We supply drive parts to robot builders, who fit them into the joints of their own arms.
They are asking for a closed, greased, hollow-shaft reducer module that sits between a joint's motor and the next link.

1. Ratio 100 to 1, within 2 %, with the housing held.
2. Output torque: 7.8 N m rated, 28 N m at every start and stop, and 54 N m momentarily in a collision.
3. The output carries the link without another bearing: a tilting moment of 74 N m together with a side force of 1.48 kN.
4. Input speed: 3,500 rpm on average, 7,500 rpm at peak. The customers' motor gives 0.25 N m continuously, which must be enough for the rated torque.
5. Play at the output: under 1 arc-minute.
6. A 14 mm bore right through, for the motor's shaft or for cables in a guard tube. Three M3 set screws, 2.5 mm from the input end, lock the motor's shaft and must be reachable from the side.
7. Joint housing: 74 mm pilot bore, 36.5 mm central opening, and eight M3 bolts on a 64 mm circle, driven from the link's side.
8. Driven link: 54 mm pilot bore, 36.5 mm central opening, and eight M3 bolts on a 44 mm circle, in four evenly spaced pairs with 30 degrees between the two bolts of a pair.
9. Nothing wider than 74 mm. Length up to 60 mm, mass up to 0.8 kg.
10. Indoor use at 0 to 40 °C, in any attitude, without leaking grease.
11. 3,000 a year, at a making cost of up to 300 euros with bought parts.
12. We build it in our own small gear and bearing works. Our smallest hob is module 0.3, and we have no shot peening.

# The design

**What the joint asks**

1. Three cases set the sizes: 28 N m repeated for life, 54 N m in a collision, and 74 N m of tilt with 1.48 kN across the output. Around a 14 mm bore, the shaft needs about 20 mm outside. Everything else shares the ring between 20 and 74 mm.

**A hundred to one around a hole**

2. A planetary train loses. Its sun must be at least 20 mm across, and a ring gear of 60 mm then gives 1 + 60/20 = 4 to 1 a stage. Three stages reach only 64, and each adds play. A cycloidal drive would need about 100 pins on a 60 mm circle, 1.9 mm apart. I choose a strain wave gear: one stage, with many teeth in contact.

3. A cup-shaped flexspline would be bolted inside its own tube, where a 20 mm shaft in a 34 mm bore leaves a ring 7 mm wide for screws, bearing and seal. A top-hat shape turns the flange outward to the 64 mm bolts and leaves the middle open.

4. A difference of two teeth at this ratio means 200 and 202. With the flexspline held, the ratio is 202/2 = 101.

**Teeth finer than our hobs**

5. The bought flexible bearing, 25 x 34 x 6.2 mm, sets the flexspline's bore at 34 mm. The pitch circle is 35.4 mm and the module 0.177. At module 0.3, 200 teeth would need a 60 mm circle, which leaves no room for the output bearing. Both sets of teeth are therefore broached. Wire erosion would also cut the circular spline's, but slowly, piece by piece; on the flexspline the flange stands in the wire's way. At 3,000 a year the cost aim favours broaches too.

6. The cam pushes the teeth out by 0.15 mm, half the difference between the pitch circles of 35.4 and 35.7 mm. The flanks are shaped to press by about a micron, which takes out the play. No broach holds that, so flexspline, circular spline and cam shaft are gauged and paired. The price is that they can't be exchanged singly.

**A wall that bends twice a turn**

7. The flexspline is 42CrMo4 at 40 HRC. Its tube is 0.25 mm thick. At 54 N m the shear is 54,000/(2π x 17.125² x 0.25) = 117 MPa, against about 600 MPa at shear yield, so torque doesn't call for more, and a thicker wall would bend harder. The diaphragm is equally thin and reaches out to 52 mm, to soften the bend at the knee.

8. The tooth roots are the critical place. I estimate an equivalent reversed stress of 658 MPa at 28 N m, against about 630 MPa for the tempered steel and 800 MPa once peened. The teeth must therefore be shot peened, outside, as we have no plant; the flexspline's model doesn't specify this yet.

9. The circular spline is GJS-600 iron, separate from the inner ring. Its teeth can then be broached and gauged before it meets a costly ground ring.

**One bearing for the whole link**

10. Two deep-groove bearings, each 7 mm wide, would meet the tilt 7 mm apart: 74/0.007 = 10.6 kN each, too much for thin rings. I use one row of 38 crossed rollers, 4 mm in diameter, on a 50 mm circle. Tilt gives 4 x 74,000/(38 x 50) = 156 N axially per place. Every second roller carries it at 45 degrees, hence 441 N. The side force adds 1,480/(0.707 x 9.5) = 220 N. At 0.66 kN on 2.66 mm of track, contact pressure is about 2.2 GPa on the inner ring, against the usual static limit of 4 GPa.

11. A bought crossed roller bearing would need a housing round it, in the space of the 64 mm bolts. We make both rings in 100Cr6 and put the bolts through the outer one. A split ring would let the rollers in but needs two matched halves. A whole ring with a 6 mm loading hole and a pinned plug is stiffer; plug and ring stay a pair.

**Shaft, grease and heat**

12. The cam shaft is 42CrMo4, on two 20 x 32 x 7 bearings. At 32 mm the motor-side one passes through the 34 mm flexspline, so the shaft goes in complete. Two nested wave washers press it toward the output with 2 x 35 x (3 − 1.3) = 119 N. The mesh pulls with about 77 N at 54 N m, so the shaft stays seated.

13. The shaft seals' lips run at π x 0.02 x 125 = 7.9 m/s at 7,500 rpm, hence fluoro rubber. They have single lips, to spare the motor: 7.8/101/0.65 + 0.087 = 0.21 N m at rated load. The output seal is nitrile. Four O-rings close the fixed joints.

14. The covers are nickel-plated C45. At 2 N m an M3 screw pulls 2/(0.2 x 0.003) = 3.3 kN; under the 5.1 mm flat of its head that is about 310 MPa, or 390 MPa at a chamfered hole, more than common aluminium bar bears without washers. Steel also keeps the bearing fits when warm. It costs about 0.14 kg.

15. With friction of 0.12, the link's eight bolts hold 8 x 3,333 x 0.12 x 0.022 = 70 N m, and the housing's eight hold 102 N m. Both exceed 54 N m; the pilots take the side force.

**Making**

- Covers: turned from bar, seats bored in one chucking, holes milled or drilled, plated.
- Flexspline: top-hat forging; outside, holes and teeth finished on a thick wall, tooth roots peened by a supplier, the wall then thinned from within and ground. The tube lies below the tooth roots, so a short ring broach runs out before the flange.
- Circular spline: turned from cast bar, drilled, broached; pilots and face ground true to the teeth.
- Cam shaft: turned from tempered bar, oval milled in one contour, seal tracks hardened, journals and bore ground.
- Bearing rings: turned from tube, drilled or tapped soft, only the tracks and the inner ring's seal land hardened, then ground. The outer ring is ground with its plug in place.
- Loading plug: turned, milled, fitted and reamed in its own ring.
- Bought: rollers, pin, ball and flexible bearings, seals, O-rings, washers, screws.

**Assembly and service**

1. Put the inner ring in the outer ring and feed in the rollers, alternately crossed. Fit the plug with sealant round its head, then the pin and the output seal.
2. Lay the O-ring and enter the flexspline. Its rim covers the pin.
3. Fit cover A with seal, washers and O-ring; drive two countersunk screws, which hold this side until the host's bolts go in.
4. Press the flexible bearing, with retaining compound, and both ball bearings on the shaft. Slide it in from the output side, with a guard sleeve through the seal.
5. Grease the teeth and push the small O-ring to the root of the circular spline's spigot. Slide the circular spline over the oval flexspline and check the mesh at both lobes.
6. Fit the O-ring and cover B with its seal. Tighten four cap screws crosswise with the shaft turning.
7. Run in; test starting torque, play and leakage.

There is no wiring. Cables need the host's guard tube, because the bore spins at motor speed. For service, cover B comes off first; worn gearing is replaced as a set.

**Check against the brief**

1. Ratio: met, 101, which is 1 % over.
2. Torque: missed at 28 N m until the roots are peened, 658 against 630 MPa; then to be tested. Tube and bolted joints hold 54 N m; root fatigue, flank wear and tooth skipping need an endurance test.
3. Tilt and side force: met statically, 2.2 GPa at the worst roller; 4 GPa allows (4/2.2)² = 3.3 times the load, which covers preload. Rolling life is still to be calculated. Tilt pulls a link bolt with 4 x 74/(8 x 0.044) = 841 N, against 3.3 kN of clamping.
4. Speed and motor: to be tested. The calculated 0.21 N m means only 38 % efficiency, and about 47 W of heat at 3,500 rpm and rated load. Before release, work out the temperature in a 40 °C room and the grease's drag at 0 °C, and ask the customers how much heat their housing can carry off.
5. Play: to be tested on each paired set.
6. Bore and set screws: met; the hub ends 6.5 mm from the shaft's end, so the screws are open.
7. Housing: met; 74 mm pilot, 36 mm hub, eight 3.5 mm holes on 64 mm, open from the link's side.
8. Link: met; 54 mm pilot, 36 mm hub, and eight of the twelve output threads are free for it, in pairs 30 degrees apart.
9. Size and mass: met, 74 mm, 52.5 mm and 0.71 kg.
10. Leakage: to be tested. The steel rings are unplated, which suits dry indoor air only; if the customers expect condensation, their outsides need plating.
11. Cost: not costed. Broaching, the forging, peening, pairing, bought parts and C45 covers must be priced against 300 euros.
12. Our works: open. Broaches replace the hobs, but sending out the peening isn't agreed; without it, the flexspline's roots must be redesigned for less stress.

design.py (build123d, millimetres) builds the pieces and their assembly, and ends with product, the parts list, where each made piece names the folder of its shop programs. Its other words: bodies: what moves as one, the first standing still; joins: how the copies of a body hold; joints: a tree, each at 0 in the pose drawn; flexible: thin and springy; couples: gears, screws, belts and cables; order: each copy with the way it comes from, and how far; show: about six seconds of the product at work; stands: false if it is held, hung or bolted down; mounted: what a wall, door or bench holds; bends: pressed aside as the other moves; part_of: the larger machine; yearly: how many are made in a year; spec: the ratings, loads, sizes and flows of such a product; turn: leaves its place by turning; tolerances: datums, sizes and fits that matter, by piece.

FILE: design.py
"""Hollow-shaft strain wave reducer, size 14: 200 and 202 teeth, 7.8 N m, 14 mm cable bore."""

import math

from build123d import *


# Every round piece has its axis on z, with +z toward side B (the output). Side A is the input end.
# The host's motor turns the cam shaft. Its oval bends the flexible bearing and the flexspline, whose teeth then mesh
# with the circular spline at two opposite places. The flexspline is bolted to the outer ring, so each turn of the shaft
# moves the circular spline, the inner ring and cover B on by two teeth.
# The bent tube cones: it stands out by 0.13 at the rear of the mesh, by 0.15 over the balls and by 0.177 at the mouth.
# The teeth are shaped to that path. Their flanks press by about a micron over the whole face, 10 degrees off the long axis at the
# mouth and 24 at the rear, and about 30 teeth at each lobe share the torque. The tips pass each other by 0.06 at the short axis.
# Flexspline and circular spline are gauged over pins, and paired with a cam shaft for that preload.

# Gearing: both splines have the same double-arc tooth, with a round tip from the pitch circle up, a short straight flank and a round root
MODULE = 0.177  # leaves a rim of 0.53 between the flexspline's roots and its bore
FLEX_TEETH = 200
RING_TEETH = FLEX_TEETH + 2
WAVE = 0.15  # how far the cam pushes the teeth out over the balls, so that the mouth stands out by one module
FLANK_ANGLE = 13
TOOTH_T = 0.273  # on the pitch circle
DEDENDUM = 0.165  # leaves 0.03 under the tips at the mouth, and a root radius of 0.13
FLEX_PITCH_D = MODULE * FLEX_TEETH
RING_PITCH_D = FLEX_PITCH_D + 2 * WAVE
ARC_RISE = math.tan(math.radians(45 - FLANK_ANGLE / 2))  # of an arc that joins two flanks, over half its chord
ADDENDUM = ARC_RISE * TOOTH_T / 2
TOPPING = 0.02  # a side on the blanks, which the broaches take off the tips
FLEX_BLANK_D = FLEX_PITCH_D + 2 * (ADDENDUM + TOPPING)
RING_BLANK_D = RING_PITCH_D - 2 * (ADDENDUM + TOPPING)
RATIO = RING_TEETH / (RING_TEETH - FLEX_TEETH)  # 101 with the flexspline held; 100, reversed, with the circular spline held

# Ratings of the size 14 frame, in N m; 28 at start and stop, input to 7500 rpm
RATED_TORQUE = 7.8
MOMENTARY_TORQUE = 54
TILTING_MOMENT = 74
LOAD_ARM = 50  # mm from the rollers
MESH_EFFICIENCY = 0.65
DRAG = 0.087  # of the seals, bearings and grease, at the input
INPUT_TORQUE = RATED_TORQUE / RATIO / MESH_EFFICIENCY + DRAG  # 0.21, so the sealed unit passes on 38 % at rated load

# Fits and edges
PILOT_PLAY = 0.006  # off the male part, which is ground to match its H6 bore, 0.01 at most: the cam then lies within 0.015 of the circular spline's axis
HOUSING_PLAY = 0.02  # H6/g5, for the flexspline's rim in cover A
PRESS = 0.01  # k5 under the support bearings, which stop on shoulders; also the plug's pin, which the flexspline's rim shuts in
CAM_PRESS = 0.02  # on the oval's mean diameter: it grips the flexible bearing with 400 N, five times the mesh's thrust
EDGE = 0.3
LEAD_IN = 0.5
HOLE_EDGE = 0.2
DRILL_POINT = 140
RELIEF_W = 0.9  # grinding reliefs
RELIEF_DEPTH = 0.2

# Bolt patterns, for ISO 4762 M3 of grade 12.9 at 2 N m: 8 holes in the housing and 8 free threads in the output take the host's bolts
THREAD = 3
THREAD_PITCH = 0.5
TAP_DRILL = THREAD - THREAD_PITCH
BOLT_HOLE = 3.5
HOLE_MOUTH = BOLT_HOLE + 2 * HOLE_EDGE
HOUSING_PCD = 64
HOUSING_BOLTS = 8
KEEPERS = 2  # screws that keep side A together until the host's bolts go in
KEEPER_ANGLE = 2.5 * 360 / HOUSING_BOLTS
KEEPER_HOLE = 3.2
KEEPER_HEAD = 6.72  # ISO 10642
KEEPER_BORE = 7
KEEPER_CONE = 6
KEEPER_SINK = 1.6
KEEPER_BORE_DEPTH = KEEPER_SINK + (KEEPER_HEAD - KEEPER_CONE) / 2
KEEPER_LENGTH = 8
OUTPUT_PCD = 44
OUTPUT_HOLES = 12
OUTPUT_ANGLE = 180 / OUTPUT_HOLES
CAP_SCREWS = 4
CAP_ANGLE = 180 / CAP_SCREWS
CAP_BORE = 6
CAP_SINK = 3.3
CAP_LENGTH = 12
THREAD_DEPTH = 5
TAP_DRILL_DEPTH = 7

# Bought bearings and seals
JOURNAL_D = 20
BEARING_D = 32  # for 6804 bearings: J6 in cover B, H6 in cover A, where the bearing slides
BEARING_W = 7
BEARING_BALL = 3
BEARING_BALLS = 16
CAM_D = 25  # flexible bearing 25 x 34 x 6.2
FLEX_BORE = 34
FLEX_BEARING_W = 6.2
FLEX_RING_T = 0.8
FLEX_BALL = 3.5
FLEX_BALLS = 21
SEAL_D = 30  # H8, for lip seals 20 x 30 x 4.5, pressed in flush with the hubs' ends
SEAL_W = 4.5
OUTPUT_SEAL_D = 58  # H8, for a lip seal 49 x 58 x 5
OUTPUT_SEAL_W = 5
SEAL_LIP = 0.72  # of a seal's width, from its air side to the sprung lip, which runs on hardened steel
WASHERS = 2  # nested, 120 N together: the mesh pulls the shaft with 40 N at start and stop, 77 N at most
WASHER_D = 31.6  # wave washer for a 32 bore: 3 high when free, 35 N a mm
WASHER_BORE = 26.4
WASHER_T = 0.4
WASHER_H = 1.3
WASHER_ROOM = WASHER_H + (WASHERS - 1) * WASHER_T
BIG_ORING = 54  # bore
BIG_CORD = 1.2
BIG_GROOVE_W = 1.6
BIG_GROOVE_DEPTH = 0.9
FACE_ORING = 37.5  # bore
SMALL_CORD = 0.6
SMALL_GROOVE_W = 1  # round-bottomed, from a ball mill
SMALL_GROOVE_DEPTH = 0.45
GLAND_L = 1.6  # taper in the inner ring's mouth that leads the spigot's O-ring in and squeezes it by 20 %
GLAND_ANGLE = 20  # ISO 3601-2 lead-in
GLAND_EDGE_R = 0.3
GLAND_W = GLAND_L * math.tan(math.radians(GLAND_ANGLE))
GLAND_SEAT = (GLAND_L + GLAND_W - math.hypot(GLAND_L, GLAND_W)) / 2  # from the face to the middle of the squeezed cord

# Cover A
COVER_A_D = 74  # h7 pilot for the host
COVER_A_W = 8
COVER_A_FLOOR = 4
HUB_D = 36
HUB_A_H = 5.5
CONE_D = 38
CONE_H = 1.5

# Flexspline
HOUSING_D = 70
FLEX_L = 23.5
RIM_T = 2.4
RIM_BORE = 52
RIM_FILLET = 0.8
DIAPHRAGM_T = 0.25  # wide and thin, so that the wave bends the knee with 170 MPa only
TUBE_T = 0.25
KNEE_R = 0.8
BAND_L = 9
BAND_RAMP = 1.5
MOUTH_EDGE = 0.15

# Crossed roller bearing
OUTER_W = 14.1
OUTER_BORE = 51
POCKET_FILLET = 0.5  # under the output seal
INNER_D = 49
INNER_W = 14.3
INNER_PROUD = 1
INNER_BORE = 36.5
SPIGOT_D = 38
SPIGOT_SEAT = 3
TRACK_PCD = 50
TRACK_Z = 4.8  # from the outer ring's A face
ROLLER_D = 4
ROLLER_L = 3.8
ROLLERS = 38
TRACK_HALF = ROLLER_D / math.sqrt(2)  # from the rollers' circle to the point of each V
PLUG_D = 6
PLUG_SUNK = 0.3
PLUG_HEAD_D = 7
PLUG_HEAD_PLAY = 0.1  # for the sealant
PLUG_HEAD_T = 1.4
PLUG_SEAT_R = HOUSING_D / 2 - PLUG_SUNK - PLUG_HEAD_T  # the head stops here, with the plug's track flush with the ring's
PLUG_SLOT_W = 1.5  # along the pin, for the magnetic blade that holds the plug and turns it true
PLUG_SLOT_DEPTH = 0.7
PLUG_ANGLE = KEEPER_ANGLE + 90
PIN_D = 2.5  # ISO 2338
PIN_L = 10
PIN_PCD = 62.5
PIN_SUNK = 0.3
PIN_DRILL = 2.35
PIN_HOLE_DEPTH = 10.8
PIN_DRILL_DEPTH = 11.5
PLUG_RELIEF = 1  # round, from a ball mill

# Circular spline
SPLINE_D = 50
SPLINE_W = 6
SPIGOT_L = 2.8  # reaches past the O-ring's taper into the ground pilot
SPIGOT_BORE = 36.3  # clear of the teeth, which mesh only where the flexible bearing backs them
TOOTH_EDGE = 0.35

# Cover B
COVER_B_D = 54  # h7 pilot for the driven link
COVER_B_W = 8
SKIRT_H = 2.5
HUB_B_H = 7.5
CLEAR_D = 36.5  # room for the flexspline's mouth
CLEAR_DEPTH = 2

# Cam shaft
SHAFT_L = 52.5
SHAFT_BORE = 14  # H7, for the motor's shaft or the cables' guard tube
SHOULDER_D = 22
COLLAR_D = 29.5
COLLAR_T = 0.8
COLLAR_FILLET = 1
CAM_LONG = (CAM_D + CAM_PRESS) / 2 + WAVE  # half axes of the oval
CAM_SHORT = (CAM_D + CAM_PRESS) / 2 - WAVE
CAM_BLANK_D = 26  # turned round, before the oval is cut
CAM_LEAD_IN = 0.9
SET_HOLES = 3  # M3, for the set screws that come with the host's motor
SET_HOLE_Z = 2.5
SET_HOLE_ANGLE = 103
NOSE_L = 0.8  # 20 degree lead-in for the seals' lips
NOSE_DROP = 0.3

# Stations along the axis, from the shaft's input end
COVER_A_X = 12
FLEX_X = COVER_A_X + COVER_A_FLOOR
OUTER_X = FLEX_X + RIM_T
TRACK_X = OUTER_X + TRACK_Z
SPLINE_X = OUTER_X + OUTER_W + INNER_PROUD
INNER_X = SPLINE_X - INNER_W
COVER_B_X = SPLINE_X + SPLINE_W
CAM_X = FLEX_X + FLEX_L - FLEX_BEARING_W
BEARING_A_X = 13
SHOULDER_A_X = BEARING_A_X + BEARING_W
BEARING_B_X = 40.5
SEAT_A_Z = BEARING_A_X - WASHER_ROOM - COVER_A_X  # bottom of the bearing's bore in cover A
SEAT_B_Z = BEARING_B_X + BEARING_W - COVER_B_X
FACE_B_Z = COVER_B_W - SKIRT_H  # the output face, in cover B
AXIS_Z = COVER_A_D / 2
CLOCK = -5.5
FLIP = Rot(180, 0, 0)


def chamfered(*corners):
    """An outline of (r, z) points from corners (r, z) or (r, z, chamfer)."""
    points = []
    for before, corner, after in zip(corners[-1:] + corners[:-1], corners, corners[1:] + corners[:1]):
        here = Vector(corner[:2])
        if len(corner) == 2:
            points.append(corner)
        else:
            points += [tuple(here + (Vector(other[:2]) - here).normalized() * corner[2])[:2] for other in (before, after)]
    return points


def polar(radius, degrees):
    return radius * math.cos(math.radians(degrees)), radius * math.sin(math.radians(degrees))


def teeth_outline(teeth, pitch_d, out, first):
    """The wire round a spline's teeth. They point outward (out = 1) or inward (-1), and one lies first pitches from +x."""
    pitch, lean = math.pi * pitch_d / teeth, math.tan(math.radians(FLANK_ANGLE))
    flank = (DEDENDUM - ARC_RISE * (pitch - TOOTH_T) / 2) / (1 - ARC_RISE * lean)
    half, foot = TOOTH_T / 2, TOOTH_T / 2 + flank * lean
    tooth = [(-half, 0), (0, ADDENDUM), (half, 0), (foot, -flank), (pitch / 2, -DEDENDUM), (pitch - foot, -flank), (pitch - half, 0)]  # along the pitch circle, and up
    edges = []
    for k in range(teeth):
        p = [polar(pitch_d / 2 + out * up, 360 / teeth * (k + first + along / pitch)) for along, up in tooth]
        edges += [Edge.make_three_point_arc(*p[:3]), Edge.make_line(*p[2:4]), Edge.make_three_point_arc(*p[3:6]), Edge.make_line(*p[5:])]
    return Wire(edges)


def flex_teeth_outline():
    return teeth_outline(FLEX_TEETH, FLEX_PITCH_D, 1, 0)


def ring_teeth_outline():
    return teeth_outline(RING_TEETH, RING_PITCH_D, -1, 0.5)


def track_outline(land_r, z):
    """The V track from a ring's land to its relief and back, toward +z."""
    out = math.copysign(1, land_r - TRACK_PCD / 2)
    point = TRACK_PCD / 2 + out * TRACK_HALF
    mouth, neck = abs(point - land_r), RELIEF_W / 2
    half = [(land_r, mouth), (point - out * neck, neck), (point + out * RELIEF_DEPTH, neck)]
    return [(r, z - h) for r, h in half] + [(r, z + h) for r, h in half[::-1]]


def blind_hole(d, depth, drill_d, drill_depth):
    """A tapped or reamed hole from z = 0 down, with its chamfer, the drilled length under it and the drill's point."""
    r, core = d / 2, drill_d / 2
    point = core / math.tan(math.radians(DRILL_POINT / 2))
    with BuildPart() as hole:
        with BuildSketch(Plane.XZ):
            Polygon((0, 0), (r + HOLE_EDGE, 0), (r, -HOLE_EDGE), (r, -depth), (core, -depth), (core, -drill_depth), (0, -drill_depth - point), align=None)
        revolve(axis=Axis.Z)
    return hole.part


def tapped_hole():
    return blind_hole(THREAD, THREAD_DEPTH, TAP_DRILL, TAP_DRILL_DEPTH)


def make_cover_a():
    """z = 0 is the face that seats on the host."""
    top = COVER_A_FLOOR + CONE_H
    with BuildPart() as cover:
        with BuildSketch(Plane.XZ):
            Polygon(*chamfered(
                (SEAL_D / 2, -HUB_A_H, LEAD_IN), (HUB_D / 2, -HUB_A_H, LEAD_IN), (HUB_D / 2, 0), (COVER_A_D / 2, 0, LEAD_IN),
                (COVER_A_D / 2, COVER_A_W, LEAD_IN), (HOUSING_D / 2, COVER_A_W, EDGE), (HOUSING_D / 2, COVER_A_FLOOR),
                (CONE_D / 2, COVER_A_FLOOR), (CONE_D / 2 - CONE_H, top), (BEARING_D / 2, top, EDGE), (BEARING_D / 2, SEAT_A_Z), (SEAL_D / 2, SEAT_A_Z)), align=None)
            with Locations(((BIG_ORING + BIG_CORD) / 2, COVER_A_FLOOR)):
                Rectangle(BIG_GROOVE_W, 2 * BIG_GROOVE_DEPTH, mode=Mode.SUBTRACT)
        revolve(axis=Axis.Z)
        with Locations((0, 0, COVER_A_FLOOR)):
            with PolarLocations(HOUSING_PCD / 2, HOUSING_BOLTS):
                CounterSinkHole(BOLT_HOLE / 2, HOLE_MOUTH / 2, counter_sink_angle=90)
        with BuildSketch(Plane.XY):
            with PolarLocations(HOUSING_PCD / 2, KEEPERS, KEEPER_ANGLE):
                Circle(KEEPER_BORE / 2)
        extrude(amount=KEEPER_BORE_DEPTH, mode=Mode.SUBTRACT)
        with Locations(Plane(origin=(0, 0, KEEPER_BORE_DEPTH), x_dir=(1, 0, 0), z_dir=(0, 0, -1))):
            with PolarLocations(HOUSING_PCD / 2, KEEPERS, -KEEPER_ANGLE):
                CounterSinkHole(KEEPER_HOLE / 2, KEEPER_CONE / 2, counter_sink_angle=90)
        mouths = cover.faces().filter_by(Plane.XY).sort_by_distance((HOUSING_PCD / 2 - BOLT_HOLE, 0, 0))[0].edges()
        chamfer(mouths.filter_by(lambda edge: edge.radius < KEEPER_BORE), HOLE_EDGE)  # the holes' mouths in the mounting face
    return cover.part


def make_flexspline():
    """z = 0 is the rim's A face."""
    # Round, as it is made, so its tips reach 0.07 into the circular spline's all round. In the unit it is never round: the cam bends it
    # out by WAVE into full mesh at two places, and in, clear of the teeth, between them
    rim, bore, tube, tip = (HOUSING_D - HOUSING_PLAY) / 2, FLEX_BORE / 2, FLEX_BORE / 2 + TUBE_T, FLEX_BLANK_D / 2
    web, band = RIM_T - DIAPHRAGM_T, FLEX_L - BAND_L
    with BuildPart() as flexspline:
        with BuildSketch(Plane.XZ) as section:
            Polygon(*chamfered(
                (RIM_BORE / 2, 0, EDGE), (rim, 0, LEAD_IN), (rim, RIM_T, EDGE), (tube, RIM_T), (tube, band - BAND_RAMP), (tip, band),
                (tip, FLEX_L, MOUTH_EDGE), (bore, FLEX_L, MOUTH_EDGE), (bore, web), (RIM_BORE / 2, web)), align=None)
            for corner, radius in (((tube, RIM_T), KNEE_R), ((bore, web), KNEE_R + TUBE_T), ((RIM_BORE / 2, web), RIM_FILLET)):
                fillet(section.vertices().sort_by_distance(corner)[0], radius)
        revolve(axis=Axis.Z)
        with Locations((0, 0, RIM_T)):
            with PolarLocations(HOUSING_PCD / 2, HOUSING_BOLTS):
                Hole(BOLT_HOLE / 2)
            with PolarLocations(HOUSING_PCD / 2, KEEPERS, KEEPER_ANGLE):
                Hole(KEEPER_HOLE / 2)
        with BuildSketch(Plane.XY.offset(FLEX_L)):
            Circle(tip + 1)
            add(Face(flex_teeth_outline()), mode=Mode.SUBTRACT)
        extrude(amount=-BAND_L - BAND_RAMP, mode=Mode.SUBTRACT)
    return flexspline.part


def make_outer_ring():
    """z = 0 is the face that carries the flexspline; the loading hole lies on +x."""
    outside, bore, seal_floor = (HOUSING_D - PILOT_PLAY) / 2, OUTER_BORE / 2, OUTER_W - OUTPUT_SEAL_W
    with BuildPart() as ring:
        with BuildSketch(Plane.XZ) as section:
            Polygon(*chamfered(
                (bore, 0, EDGE), (outside, 0, LEAD_IN), (outside, OUTER_W, LEAD_IN), (OUTPUT_SEAL_D / 2, OUTER_W, EDGE),
                (OUTPUT_SEAL_D / 2, seal_floor), (bore, seal_floor), *track_outline(bore, TRACK_Z)[::-1]), align=None)
            fillet(section.vertices().sort_by_distance((OUTPUT_SEAL_D / 2, seal_floor))[0], POCKET_FILLET)
            with Locations(((BIG_ORING + BIG_CORD) / 2, 0)):
                Rectangle(BIG_GROOVE_W, 2 * BIG_GROOVE_DEPTH, mode=Mode.SUBTRACT)
        revolve(axis=Axis.Z)
        with Locations((0, 0, OUTER_W)):
            with PolarLocations(HOUSING_PCD / 2, HOUSING_BOLTS, -PLUG_ANGLE):
                CounterSinkHole(BOLT_HOLE / 2, HOLE_MOUTH / 2, counter_sink_angle=90)
        with PolarLocations(HOUSING_PCD / 2, KEEPERS, KEEPER_ANGLE - PLUG_ANGLE):
            add(tapped_hole(), rotation=(180, 0, 0), mode=Mode.SUBTRACT)
        with Locations(Plane.YZ.offset(HOUSING_D / 2) * Pos(0, TRACK_Z)):  # the seat of the plug's head
            CounterSinkHole(PLUG_HEAD_D / 2, PLUG_HEAD_D / 2 + EDGE, HOUSING_D / 2 - PLUG_SEAT_R, counter_sink_angle=90)
        with Locations(Plane.YZ.offset(PLUG_SEAT_R) * Pos(0, TRACK_Z)):  # the rollers' way in
            CounterSinkHole(PLUG_D / 2, PLUG_D / 2 + EDGE, PLUG_SEAT_R, counter_sink_angle=90)
        with Locations((PIN_PCD / 2, 0)):
            add(blind_hole(PIN_D - PRESS, PIN_HOLE_DEPTH, PIN_DRILL, PIN_DRILL_DEPTH), rotation=(180, 0, 0), mode=Mode.SUBTRACT)
    return ring.part


def make_loading_plug():
    """Lies along x, with the bearing's axis on z: its inner end carries on the outer ring's track, without a step."""
    land, point, top = OUTER_BORE / 2, TRACK_PCD / 2 + TRACK_HALF, PLUG_SEAT_R + PLUG_HEAD_T
    shank, head = (PLUG_D - PILOT_PLAY) / 2, (PLUG_HEAD_D - PLUG_HEAD_PLAY) / 2
    with BuildPart() as plug:
        with BuildSketch(Plane.XY):
            Polygon(*chamfered((land, 0), (land, shank, EDGE), (PLUG_SEAT_R, shank), (PLUG_SEAT_R, head), (top, head, EDGE), (top, 0)), align=None)
        revolve(axis=Axis.X)
        with BuildSketch(Plane.XZ):
            Polygon((point, 0), (point - PLUG_D, PLUG_D), (point - PLUG_D, -PLUG_D), align=None)
            with Locations((point + RELIEF_DEPTH - PLUG_RELIEF / 2, 0)):
                Circle(PLUG_RELIEF / 2)
        revolve(axis=Axis.Z, mode=Mode.SUBTRACT)
        with Locations((top, 0)):
            Box(2 * PLUG_SLOT_DEPTH, PLUG_SLOT_W, PLUG_HEAD_D, mode=Mode.SUBTRACT)
        with Locations(Pos(PIN_PCD / 2, 0, -shank) * FLIP):
            CounterSinkHole((PIN_D + PILOT_PLAY) / 2, PIN_D / 2 + EDGE, counter_sink_angle=90)
    return plug.part


def make_inner_ring():
    """z = 0 is the face toward the diaphragm."""
    outside, bore, seat = INNER_D / 2, INNER_BORE / 2, INNER_W - SPIGOT_SEAT
    mouth = (SPIGOT_D / 2 + GLAND_W, INNER_W)
    with BuildPart() as ring:
        with BuildSketch(Plane.XZ) as section:
            Polygon(*chamfered(
                (bore, 0, LEAD_IN), (outside, 0, EDGE), *track_outline(outside, TRACK_X - INNER_X), (outside, INNER_W, LEAD_IN),
                mouth, (SPIGOT_D / 2, INNER_W - GLAND_L), (SPIGOT_D / 2, seat), (bore, seat)), align=None)
            fillet(section.vertices().sort_by_distance(mouth)[0], GLAND_EDGE_R)
        revolve(axis=Axis.Z)
        with Locations((0, 0, INNER_W)):
            with PolarLocations(OUTPUT_PCD / 2, OUTPUT_HOLES, OUTPUT_ANGLE):
                add(tapped_hole(), mode=Mode.SUBTRACT)
    return ring.part


def make_circular_spline():
    """z = 0 is the face that seats on the inner ring."""
    outside, spigot, bore = (SPLINE_D - PILOT_PLAY) / 2, (SPIGOT_D - PILOT_PLAY) / 2, RING_BLANK_D / 2
    with BuildPart() as spline:
        with BuildSketch(Plane.XZ):
            Polygon(*chamfered(
                (bore, (SPIGOT_BORE - RING_BLANK_D) / 2), (SPIGOT_BORE / 2, 0), (SPIGOT_BORE / 2, -SPIGOT_L, EDGE), (spigot, -SPIGOT_L, EDGE), (spigot, 0),
                (outside, 0, EDGE), (outside, SPLINE_W, LEAD_IN), (bore, SPLINE_W, TOOTH_EDGE)), align=None)
            with Locations(((FACE_ORING + SMALL_CORD) / 2, SPLINE_W - SMALL_GROOVE_DEPTH + SMALL_GROOVE_W / 2)):
                Circle(SMALL_GROOVE_W / 2, mode=Mode.SUBTRACT)
        revolve(axis=Axis.Z)
        with PolarLocations(OUTPUT_PCD / 2, OUTPUT_HOLES, OUTPUT_ANGLE):
            Hole(BOLT_HOLE / 2)
        with BuildSketch(Plane.XY):
            add(Face(ring_teeth_outline()))
        extrude(amount=SPLINE_W, mode=Mode.SUBTRACT)
    return spline.part


def make_cover_b():
    """z = 0 is the face that seats on the circular spline."""
    end = FACE_B_Z + HUB_B_H
    with BuildPart() as cover:
        with BuildSketch(Plane.XZ):
            Polygon(*chamfered(
                (CLEAR_D / 2, 0), (SPLINE_D / 2, 0), (SPLINE_D / 2, -SKIRT_H, EDGE), (COVER_B_D / 2, -SKIRT_H, LEAD_IN), (COVER_B_D / 2, FACE_B_Z, LEAD_IN),
                (HUB_D / 2, FACE_B_Z), (HUB_D / 2, end, LEAD_IN), (SEAL_D / 2, end, EDGE), (SEAL_D / 2, SEAT_B_Z), (BEARING_D / 2, SEAT_B_Z),
                (BEARING_D / 2, CLEAR_DEPTH, EDGE), (CLEAR_D / 2, CLEAR_DEPTH)), align=None)
        revolve(axis=Axis.Z)
        with Locations((0, 0, FACE_B_Z)):
            with PolarLocations(OUTPUT_PCD / 2, OUTPUT_HOLES, OUTPUT_ANGLE):
                CounterSinkHole(BOLT_HOLE / 2, HOLE_MOUTH / 2, counter_sink_angle=90)
            with PolarLocations(OUTPUT_PCD / 2, CAP_SCREWS, CAP_ANGLE):
                CounterSinkHole(CAP_BORE / 2, CAP_BORE / 2 + HOLE_EDGE, CAP_SINK, counter_sink_angle=90)
    return cover.part


def shaft_reliefs():
    """Diameter and middle of the relief at each journal's shoulder and at the collar."""
    journal, cam = JOURNAL_D - 2 * RELIEF_DEPTH, CAM_D - 2 * (WAVE + RELIEF_DEPTH)
    return [(journal, SHOULDER_A_X - RELIEF_W / 2), (cam, CAM_X + RELIEF_W / 2), (journal, BEARING_B_X + RELIEF_W / 2)]


def make_cam_shaft():
    """z = 0 is the input end; the cam's long axis is x."""
    journal, shoulder, collar, bore = (JOURNAL_D + PRESS) / 2, SHOULDER_D / 2, COLLAR_D / 2, SHAFT_BORE / 2
    cam, cam_end = CAM_BLANK_D / 2, CAM_X + FLEX_BEARING_W
    with BuildPart() as shaft:
        with BuildSketch(Plane.XZ) as section:
            Polygon(*chamfered(
                (bore, 0, EDGE), (journal - NOSE_DROP, 0), (journal, NOSE_L), (journal, SHOULDER_A_X), (shoulder, SHOULDER_A_X), (shoulder, CAM_X - COLLAR_T),
                (collar, CAM_X - COLLAR_T), (collar, CAM_X, EDGE), (cam, CAM_X), (cam, cam_end, CAM_LEAD_IN), (shoulder, cam_end), (shoulder, BEARING_B_X),
                (journal, BEARING_B_X), (journal, SHAFT_L - NOSE_L), (journal - NOSE_DROP, SHAFT_L), (bore, SHAFT_L, EDGE)), align=None)
            fillet(section.vertices().sort_by_distance((shoulder, CAM_X - COLLAR_T))[0], COLLAR_FILLET)
            with Locations(*[(d / 2, z) for d, z in shaft_reliefs()]):
                Rectangle(collar, RELIEF_W, align=(Align.MIN, Align.CENTER), mode=Mode.SUBTRACT)
        revolve(axis=Axis.Z)
        with BuildSketch(Plane.XY.offset(CAM_X)):
            Circle(collar)
            Ellipse(CAM_LONG, CAM_SHORT, mode=Mode.SUBTRACT)
        extrude(amount=FLEX_BEARING_W, mode=Mode.SUBTRACT)
        with Locations((0, 0, SET_HOLE_Z)):
            with PolarLocations(0, SET_HOLES, SET_HOLE_ANGLE):
                Cylinder(THREAD / 2, JOURNAL_D, rotation=(0, 90, 0), align=(Align.CENTER, Align.CENTER, Align.MIN), mode=Mode.SUBTRACT)
    return shaft.part


# Bought parts


def bearing_ring(bore, outside):
    with BuildPart() as ring:
        with BuildSketch(Plane.XZ) as section:
            with Locations(((bore + outside) / 4, BEARING_W / 2)):
                Rectangle((outside - bore) / 2, BEARING_W)
            chamfer(section.vertices(), EDGE)
            with Locations(((JOURNAL_D + BEARING_D) / 4, BEARING_W / 2)):
                Circle(0.505 * BEARING_BALL, mode=Mode.SUBTRACT)
        revolve(axis=Axis.Z)
    return ring.part


def make_bearing_outer_ring():
    return bearing_ring((JOURNAL_D + BEARING_D) / 2 + 0.6 * BEARING_BALL, BEARING_D)


def make_bearing_inner_ring():
    return bearing_ring(JOURNAL_D, (JOURNAL_D + BEARING_D) / 2 - 0.6 * BEARING_BALL)


def make_bearing_balls():
    pitch = (JOURNAL_D + BEARING_D) / 4
    with BuildPart() as balls:
        with BuildSketch(Plane.XZ):  # cage
            with Locations((pitch, BEARING_W / 2 + 0.2 * BEARING_BALL)):
                Rectangle(0.35 * BEARING_BALL, 0.8 * BEARING_BALL)
        revolve(axis=Axis.Z)
        with Locations((0, 0, BEARING_W / 2)):
            with PolarLocations(pitch, BEARING_BALLS):
                Sphere(BEARING_BALL / 2)
    return balls.part


def flexible_ring(bore, outside):
    with BuildPart() as ring:
        with BuildSketch(Plane.XZ) as section:
            with Locations(((bore + outside) / 4, FLEX_BEARING_W / 2)):
                Rectangle((outside - bore) / 2, FLEX_BEARING_W)
            chamfer(section.vertices(), 0.2)
            with Locations(((CAM_D + FLEX_BORE) / 4, FLEX_BEARING_W / 2)):
                Circle(0.505 * FLEX_BALL, mode=Mode.SUBTRACT)
        revolve(axis=Axis.Z)
    return ring.part


def make_flexible_inner_ring():
    """Oval, as it sits on the cam."""
    strain = 2 * WAVE / CAM_D
    return flexible_ring(CAM_D, CAM_D + 2 * FLEX_RING_T).transform_geometry(Matrix([[1 + strain, 0, 0, 0], [0, 1 - strain, 0, 0], [0, 0, 1, 0], [0, 0, 0, 1]]))


def make_flexible_outer_ring():
    # Round, like the flexspline that it lines; in the unit the balls on the cam's long axis bend both out by WAVE
    return flexible_ring(FLEX_BORE - 2 * FLEX_RING_T, FLEX_BORE)


def make_flexible_balls():
    pitch, half = (CAM_D + FLEX_BORE) / 4, 0.25 * FLEX_BALL
    with BuildPart() as balls:
        with BuildSketch(Plane.XY.offset(LEAD_IN)):  # snap cage, its back toward the collar
            Ellipse(pitch + half + WAVE, pitch + half - WAVE)
            Ellipse(pitch - half + WAVE, pitch - half - WAVE, mode=Mode.SUBTRACT)
        extrude(amount=FLEX_BALL)
        angles = [360 * k / FLEX_BALLS for k in range(FLEX_BALLS)]
        with Locations(*[(polar(pitch + WAVE, a)[0], polar(pitch - WAVE, a)[1], FLEX_BEARING_W / 2) for a in angles]):
            Sphere(FLEX_BALL / 2)
    return balls.part


def lip_seal(shaft_d, outside, width, dust_lip):
    """Rubber-covered seal with a sprung lip, at its sizes as fitted; its air side lies on z = 0."""
    r, room = shaft_d / 2, (outside - shaft_d) / 2
    case = [(0.93, 0), (1, 0.1), (1, 0.9), (0.93, 1), (0.76, 1), (0.72, 0.95), (0.72, 0.28)]
    lips = [(0.3, 0.28), (0.25, 0.42), (0.3, 0.56), (0.3, 0.76), (0.36, 0.8), (0.36, 0.88), (0.3, 0.95), (0.23, 0.95), (0, SEAL_LIP)]
    lips += [(0.2, 0.28), (0.2, 0.18), (0, 0.1), (0, 0.04), (0.2, 0)] if dust_lip else [(0.1, 0.28), (0.05, 0.18), (0.05, 0)]
    with BuildPart() as seal:
        with BuildSketch(Plane.XZ):
            Polygon(*[(r + a * room, b * width) for a, b in case], *[(r + a * width, b * width) for a, b in lips], align=None)
            with Locations((r + 0.34 * width, 0.66 * width)):  # garter spring
                Circle(0.07 * width)
        revolve(axis=Axis.Z)
    return seal.part


def make_shaft_seal():
    return lip_seal(JOURNAL_D, SEAL_D, SEAL_W, dust_lip=False)


def make_output_seal():
    return lip_seal(INNER_D, OUTPUT_SEAL_D, OUTPUT_SEAL_W, dust_lip=True)


def o_ring(bore, cord):
    with BuildPart() as ring:
        Torus((bore + cord) / 2, cord / 2)
    return ring.part


def make_rim_o_ring():
    return o_ring(BIG_ORING, BIG_CORD)


def make_face_o_ring():
    return o_ring(FACE_ORING, SMALL_CORD)


def make_spigot_o_ring():
    return o_ring(SPIGOT_D, SMALL_CORD)


def make_wave_washer():
    """Three waves, at its height as fitted."""
    rise = (WASHER_H - WASHER_T) / 2
    rims = [Edge.make_spline([(*polar(d / 2, a), rise + polar(rise, 3 * a)[0]) for a in range(0, 360, 10)], periodic=True) for d in (WASHER_BORE, WASHER_D)]
    with BuildPart() as washer:
        extrude(Face.make_surface_from_curves(*rims), amount=WASHER_T, dir=(0, 0, 1))
    return washer.part


def make_roller():
    with BuildPart() as roller:
        Cylinder(ROLLER_D / 2, ROLLER_L)
        chamfer(roller.edges().filter_by(GeomType.CIRCLE), 0.2)
    return roller.part


def make_plug_pin():
    with BuildPart() as pin:
        Cylinder(PIN_D / 2, PIN_L, align=(Align.CENTER, Align.CENTER, Align.MIN))
        chamfer(pin.edges().filter_by(GeomType.CIRCLE), 0.2)
    return pin.part


def make_cap_screw():
    head_d, head_h, key = 5.5, 3, 2.5  # ISO 4762 M3
    with BuildPart() as screw:
        with BuildSketch(Plane.XZ):
            Polygon(*chamfered((0, -CAP_LENGTH), (THREAD / 2, -CAP_LENGTH, EDGE), (THREAD / 2, 0), (head_d / 2, 0), (head_d / 2, head_h, EDGE), (0, head_h)), align=None)
        revolve(axis=Axis.Z)
        with BuildSketch(Plane.XY.offset(head_h)):
            RegularPolygon(key / 2, 6, major_radius=False)
        extrude(amount=-1.6, mode=Mode.SUBTRACT)
    return screw.part


def make_keeper_screw():
    key = 2  # ISO 10642 M3
    with BuildPart() as screw:
        with BuildSketch(Plane.XZ):
            Polygon(*chamfered((0, -KEEPER_LENGTH), (THREAD / 2, -KEEPER_LENGTH, EDGE), (THREAD / 2, (THREAD - KEEPER_HEAD) / 2), (KEEPER_HEAD / 2, 0), (0, 0)), align=None)
        revolve(axis=Axis.Z)
        with BuildSketch(Plane.XY):
            RegularPolygon(key / 2, 6, major_radius=False)
        extrude(amount=-1.3, mode=Mode.SUBTRACT)
    return screw.part


def at(x, angle=0, radius=0):
    """The place of a piece whose z runs along the unit's axis: at station x, turned by angle, and radius off the axis."""
    return Location(Plane(origin=(x, 0, AXIS_Z), x_dir=(0, 0, 1), z_dir=(1, 0, 0))) * Rot(0, 0, CLOCK + angle) * Pos(radius, 0, 0)


ROLLER_ANGLES = [PLUG_ANGLE + 360 * k / ROLLERS for k in range(ROLLERS)]
KEEPER_ANGLES = [KEEPER_ANGLE + 360 * k / KEEPERS for k in range(KEEPERS)]
CAP_ANGLES = [CAP_ANGLE + 360 * k / CAP_SCREWS for k in range(CAP_SCREWS)]

if __name__ == "__main__":
    roller, cap_screw, keeper_screw = make_roller(), make_cap_screw(), make_keeper_screw()
    bearing_outer, bearing_inner, bearing_balls = make_bearing_outer_ring(), make_bearing_inner_ring(), make_bearing_balls()
    shaft_seal, rim_o_ring, wave_washer = make_shaft_seal(), make_rim_o_ring(), make_wave_washer()
    assembly = Compound(children=[
        at(OUTER_X, PLUG_ANGLE) * make_outer_ring(),  # Outer ring-1
        at(INNER_X) * make_inner_ring(),  # Inner ring-1
        *[at(TRACK_X, a, TRACK_PCD / 2) * Rot(0, 45 if k % 2 else -45, 0) * roller for k, a in enumerate(ROLLER_ANGLES)],  # Roller
        at(TRACK_X, PLUG_ANGLE) * make_loading_plug(),  # Loading plug-1
        at(OUTER_X + PIN_SUNK, PLUG_ANGLE, PIN_PCD / 2) * make_plug_pin(),  # Plug pin-1
        at(OUTER_X + OUTER_W) * FLIP * make_output_seal(),  # Output seal-1
        at(FLEX_X) * make_flexspline(),  # Flexspline-1
        at(SPLINE_X) * make_circular_spline(),  # Circular spline-1
        at(0) * make_cam_shaft(),  # Cam shaft-1
        at(CAM_X) * make_flexible_inner_ring(),  # Flexible bearing inner ring-1
        at(CAM_X) * make_flexible_balls(),  # Flexible bearing balls-1
        at(CAM_X) * make_flexible_outer_ring(),  # Flexible bearing outer ring-1
        *[at(x) * bearing_inner for x in (BEARING_A_X, BEARING_B_X)],  # Support bearing inner ring
        *[at(x) * bearing_balls for x in (BEARING_A_X, BEARING_B_X)],  # Support bearing balls
        *[at(x) * bearing_outer for x in (BEARING_A_X, BEARING_B_X)],  # Support bearing outer ring
        *[at(BEARING_A_X - WASHER_ROOM + k * WASHER_T) * wave_washer for k in range(WASHERS)],  # Wave washer
        at(COVER_A_X) * make_cover_a(),  # Cover A-1
        at(COVER_B_X) * make_cover_b(),  # Cover B-1
        at(COVER_A_X - HUB_A_H) * shaft_seal,  # Shaft seal-1
        at(SHAFT_L) * FLIP * shaft_seal,  # Shaft seal-2
        *[at(x) * rim_o_ring for x in (FLEX_X - BIG_GROOVE_DEPTH / 2, OUTER_X + BIG_GROOVE_DEPTH / 2)],  # Rim O-ring
        at(SPLINE_X - GLAND_SEAT) * make_spigot_o_ring(),  # Spigot O-ring-1
        at(COVER_B_X - SMALL_GROOVE_DEPTH / 2) * make_face_o_ring(),  # Face O-ring-1
        *[at(COVER_A_X + KEEPER_SINK, a, HOUSING_PCD / 2) * FLIP * keeper_screw for a in KEEPER_ANGLES],  # Keeper screw
        *[at(COVER_B_X + FACE_B_Z - CAP_SINK, a, OUTPUT_PCD / 2) * cap_screw for a in CAP_ANGLES],  # Cap screw
    ])


def copies(name, count):
    return [f"{name}-{k + 1}" for k in range(count)]


def on_axis(x):
    return [x, 0, AXIS_Z]


def radial(angle):
    return list(at(0, angle).x_axis.direction)


SIDE_A, SIDE_B = [-1, 0, 0], [1, 0, 0]
STEEL, BRIGHT, SEAL_GREY = "#7d7b70 steel", "#c6cbd0 nickel", "#4b4b43 rubber"
SUPPORT_BEARING = "thin section bearing 20 x 32 x 7, radial, 2.3 kN"
FLEXIBLE_BEARING = "flexible ball bearing 25 x 34 x 6.2 for a size 14 wave generator"

product = {
    "name": "Hollow-shaft strain wave reducer, size 14, 100 to 1",
    "yearly": 3000,
    "pieces": {
        "Cover A": {"folder": "cover_a", "material": "steel C45", "finish": BRIGHT},  # steel, on which the screw heads need no washers
        "Cover B": {"folder": "cover_b", "material": "steel C45", "finish": BRIGHT},
        "Flexspline": {"folder": "flexspline", "material": "alloy steel 42CrMo4", "finish": STEEL},
        "Circular spline": {"folder": "circular_spline", "material": "ductile iron GJS-600", "finish": STEEL},
        "Cam shaft": {"folder": "cam_shaft", "material": "alloy steel 42CrMo4", "finish": STEEL},
        "Outer ring": {"folder": "outer_ring", "material": "bearing steel 100Cr6", "finish": STEEL},
        "Inner ring": {"folder": "inner_ring", "material": "bearing steel 100Cr6", "finish": STEEL},
        "Loading plug": {"folder": "loading_plug", "material": "bearing steel 100Cr6", "finish": STEEL},
        # The rollers are picked by size for a few microns of preload, and drawn just touching
        "Roller": {"bought": "cylindrical bearing roller 4 x 3.8, grade G2", "material": "bearing steel", "finish": "ground steel", "grams": 0.37},
        "Plug pin": {"bought": f"ISO2338 {PIN_D}x{PIN_L}"},
        "Flexible bearing inner ring": {"bought": FLEXIBLE_BEARING, "material": "bearing steel", "finish": STEEL, "grams": 2.7},
        "Flexible bearing balls": {"bought": FLEXIBLE_BEARING, "material": "steel balls in a polyamide cage", "finish": "bright steel", "grams": 4},
        "Flexible bearing outer ring": {"bought": FLEXIBLE_BEARING, "material": "bearing steel", "finish": STEEL, "grams": 3.6, "flexible": True},
        "Support bearing inner ring": {"bought": SUPPORT_BEARING, "material": "bearing steel", "finish": "ground steel", "grams": 7.1},
        "Support bearing balls": {"bought": SUPPORT_BEARING, "material": "steel balls in a steel cage", "finish": "blackened steel", "grams": 2},
        "Support bearing outer ring": {"bought": SUPPORT_BEARING, "material": "bearing steel", "finish": "ground steel", "grams": 9},
        "Wave washer": {"bought": "wave spring washer for bearing 6201, 31.6 x 26.4 x 0.4, 50 N", "material": "spring steel", "finish": "bright steel", "grams": 0.74, "flexible": True},
        "Shaft seal": {"bought": "rotary shaft seal 20 x 30 x 4.5, type A, fkm", "material": "rubber FKM", "finish": SEAL_GREY, "grams": 4},  # nitrile would not bear 7500 rpm
        "Output seal": {"bought": "rotary shaft seal 49 x 58 x 5, type AS, nbr", "material": "rubber NBR", "finish": SEAL_GREY, "grams": 8},
        "Rim O-ring": {"bought": f"ORING {BIG_ORING}x{BIG_CORD}", "material": "rubber NBR"},
        "Spigot O-ring": {"bought": f"ORING {SPIGOT_D}x{SMALL_CORD}", "material": "rubber NBR"},
        "Face O-ring": {"bought": f"ORING {FACE_ORING}x{SMALL_CORD}", "material": "rubber NBR"},
        "Keeper screw": {"bought": f"ISO10642 M{THREAD}x{KEEPER_LENGTH}", "finish": "bright steel"},
        "Cap screw": {"bought": f"ISO4762 M{THREAD}x{CAP_LENGTH}", "finish": "bright steel"},
    },
    "bodies": {
        "housing": ["Outer ring-1", "Cover A-1", "Flexspline-1"],
        "input": ["Cam shaft-1", "Flexible bearing inner ring-1", "Flexible bearing balls-1", *copies("Support bearing inner ring", 2)],
        "output": ["Inner ring-1", "Circular spline-1", "Cover B-1", "Shaft seal-2", "Support bearing outer ring-2", "Support bearing balls-2", "Spigot O-ring-1", "Face O-ring-1", *copies("Cap screw", CAP_SCREWS)],
    },
    "joins": [
        ["Plug pin-1", "Outer ring-1", "press"],
        ["Loading plug-1", "Outer ring-1", "glue"],  # anaerobic sealant round the head only shuts the grease in; the pin takes the rollers' load
        ["Output seal-1", "Outer ring-1", "press"],
        ["Shaft seal-1", "Cover A-1", "press"],
        ["Shaft seal-2", "Cover B-1", "press"],
        ["Flexible bearing inner ring-1", "Cam shaft-1", "press"],  # against the collar, degreased and wet with retaining compound, so that it cannot creep
        *[[ring, "Cam shaft-1", "press"] for ring in copies("Support bearing inner ring", 2)],
    ],
    "joints": [
        {"name": "input", "type": "hinge", "on": "housing", "moves": "input", "at": on_axis(BEARING_A_X + BEARING_W / 2), "axis": SIDE_B},
        {"name": "output", "type": "hinge", "on": "housing", "moves": "output", "at": on_axis(TRACK_X), "axis": SIDE_B},
    ],
    # No motor, brake, encoder, board or cable is sold with the unit; the host's cables pass through the shaft's bore.
    # The cam has no teeth: it drives the circular spline through the flexible bearing and the flexspline's teeth
    "couples": [{"follows": "output", "drive": "input", "ratio": 1 / RATIO, "between": ["Circular spline-1", "Cam shaft-1"]}],
    "bends": [["Flexible bearing outer ring-1", "Flexible bearing balls-1"]],
    # Track, teeth and bearings get a few grams of semi-fluid grease, and the six screws a thread locker; neither is drawn
    # The shaft enters each seal under a guard sleeve, which keeps the lip off the threaded holes; cover B is tightened with the shaft turning.
    # The circular spline follows the wave generator: it slides over the oval flexspline, into mesh at both lobes and clear between them.
    "order": [
        {"put": ["Outer ring-1"]},
        {"put": ["Inner ring-1"], "from": SIDE_B, "travel": 20},
        *[{"put": [f"Roller-{k + 1}"], "turn": {"at": on_axis(TRACK_X), "axis": SIDE_B, "angle": (PLUG_ANGLE - a + 180) % 360 - 180}, "from": radial(PLUG_ANGLE), "travel": 16}
          for k, a in sorted(enumerate(ROLLER_ANGLES), key=lambda place: abs(place[1] - PLUG_ANGLE - 180))],  # the farthest from the loading hole first
        {"put": ["Loading plug-1"], "from": radial(PLUG_ANGLE), "travel": 12},
        {"put": ["Plug pin-1"], "from": SIDE_A, "travel": 12},
        {"put": ["Output seal-1"], "from": SIDE_B, "travel": 10},
        {"put": ["Rim O-ring-2"], "from": SIDE_A, "travel": 5},
        {"put": ["Flexspline-1"], "from": SIDE_A, "travel": 25},
        {"group": "side A", "steps": [
            {"put": ["Cover A-1"]},
            {"put": ["Shaft seal-1"], "from": SIDE_A, "travel": 8},
            *[{"put": [washer], "from": SIDE_B, "travel": 12} for washer in copies("Wave washer", WASHERS)],
            {"put": ["Rim O-ring-1"], "from": SIDE_B, "travel": 8}]},
        {"put": ["@side A"], "from": SIDE_A, "travel": 25},
        {"put": copies("Keeper screw", KEEPERS), "from": SIDE_A, "travel": 12},
        {"group": "wave generator", "steps": [
            {"put": ["Cam shaft-1"]},
            {"put": [f"Flexible bearing {part}-1" for part in ("inner ring", "balls", "outer ring")], "from": SIDE_B, "travel": 22},
            {"put": [f"Support bearing {part}-2" for part in ("inner ring", "balls", "outer ring")], "from": SIDE_B, "travel": 15},
            {"put": [f"Support bearing {part}-1" for part in ("inner ring", "balls", "outer ring")], "from": SIDE_A, "travel": 22}]},
        {"put": ["@wave generator"], "from": SIDE_B, "travel": 45},
        {"group": "circular spline", "steps": [{"put": ["Circular spline-1"]}, {"put": ["Spigot O-ring-1"], "from": SIDE_A, "travel": 5}]},
        {"put": ["@circular spline"], "from": SIDE_B, "travel": 12},
        {"put": ["Face O-ring-1"], "from": SIDE_B, "travel": 16},
        {"group": "side B", "steps": [{"put": ["Cover B-1"]}, {"put": ["Shaft seal-2"], "from": SIDE_B, "travel": 8}]},
        {"put": ["@side B"], "from": SIDE_B, "travel": 20},
        {"put": copies("Cap screw", CAP_SCREWS), "from": SIDE_B, "travel": 18},
    ],
    "show": [{"move": {"input": 200 * RATIO}, "seconds": 3.5}, {"move": {"input": 90 * RATIO}, "seconds": 2.5}],
    "stands": False,
    "mounted": ["Cover A-1"],  # the host's eight bolts clamp cover A, the flexspline's rim and the outer ring to it
    "part_of": "robot joint",
    "tolerances": {"together": [["Outer ring", "Loading plug"]]},  # the pin's hole is reamed through both, with the plug's head on its seat
    "spec": {
        "size": [SHAFT_L, COVER_A_D, COVER_A_D],
        "grams": 710,
        "mates": [["Cover A-1", f"PCD {HOUSING_PCD}"], ["Inner ring-1", f"PCD {OUTPUT_PCD}"]],
        # "rated" is what the host's motor must give at the input for the rated torque
        "work": [{"drive": "input", "by": "motor", "out": "output", "travel": 360 / RATIO, "newtons": 1000 * RATED_TORQUE, "rated": 1000 * INPUT_TORQUE}],
        "loads": [
            {"joint": "output", "newton_metres": MOMENTARY_TORQUE},
            {"on": "Cover B-1", "newtons": 1000 * TILTING_MOMENT / LOAD_ARM, "way": [0, 0, -1], "at": on_axis(TRACK_X + LOAD_ARM)},
        ],
    },
}
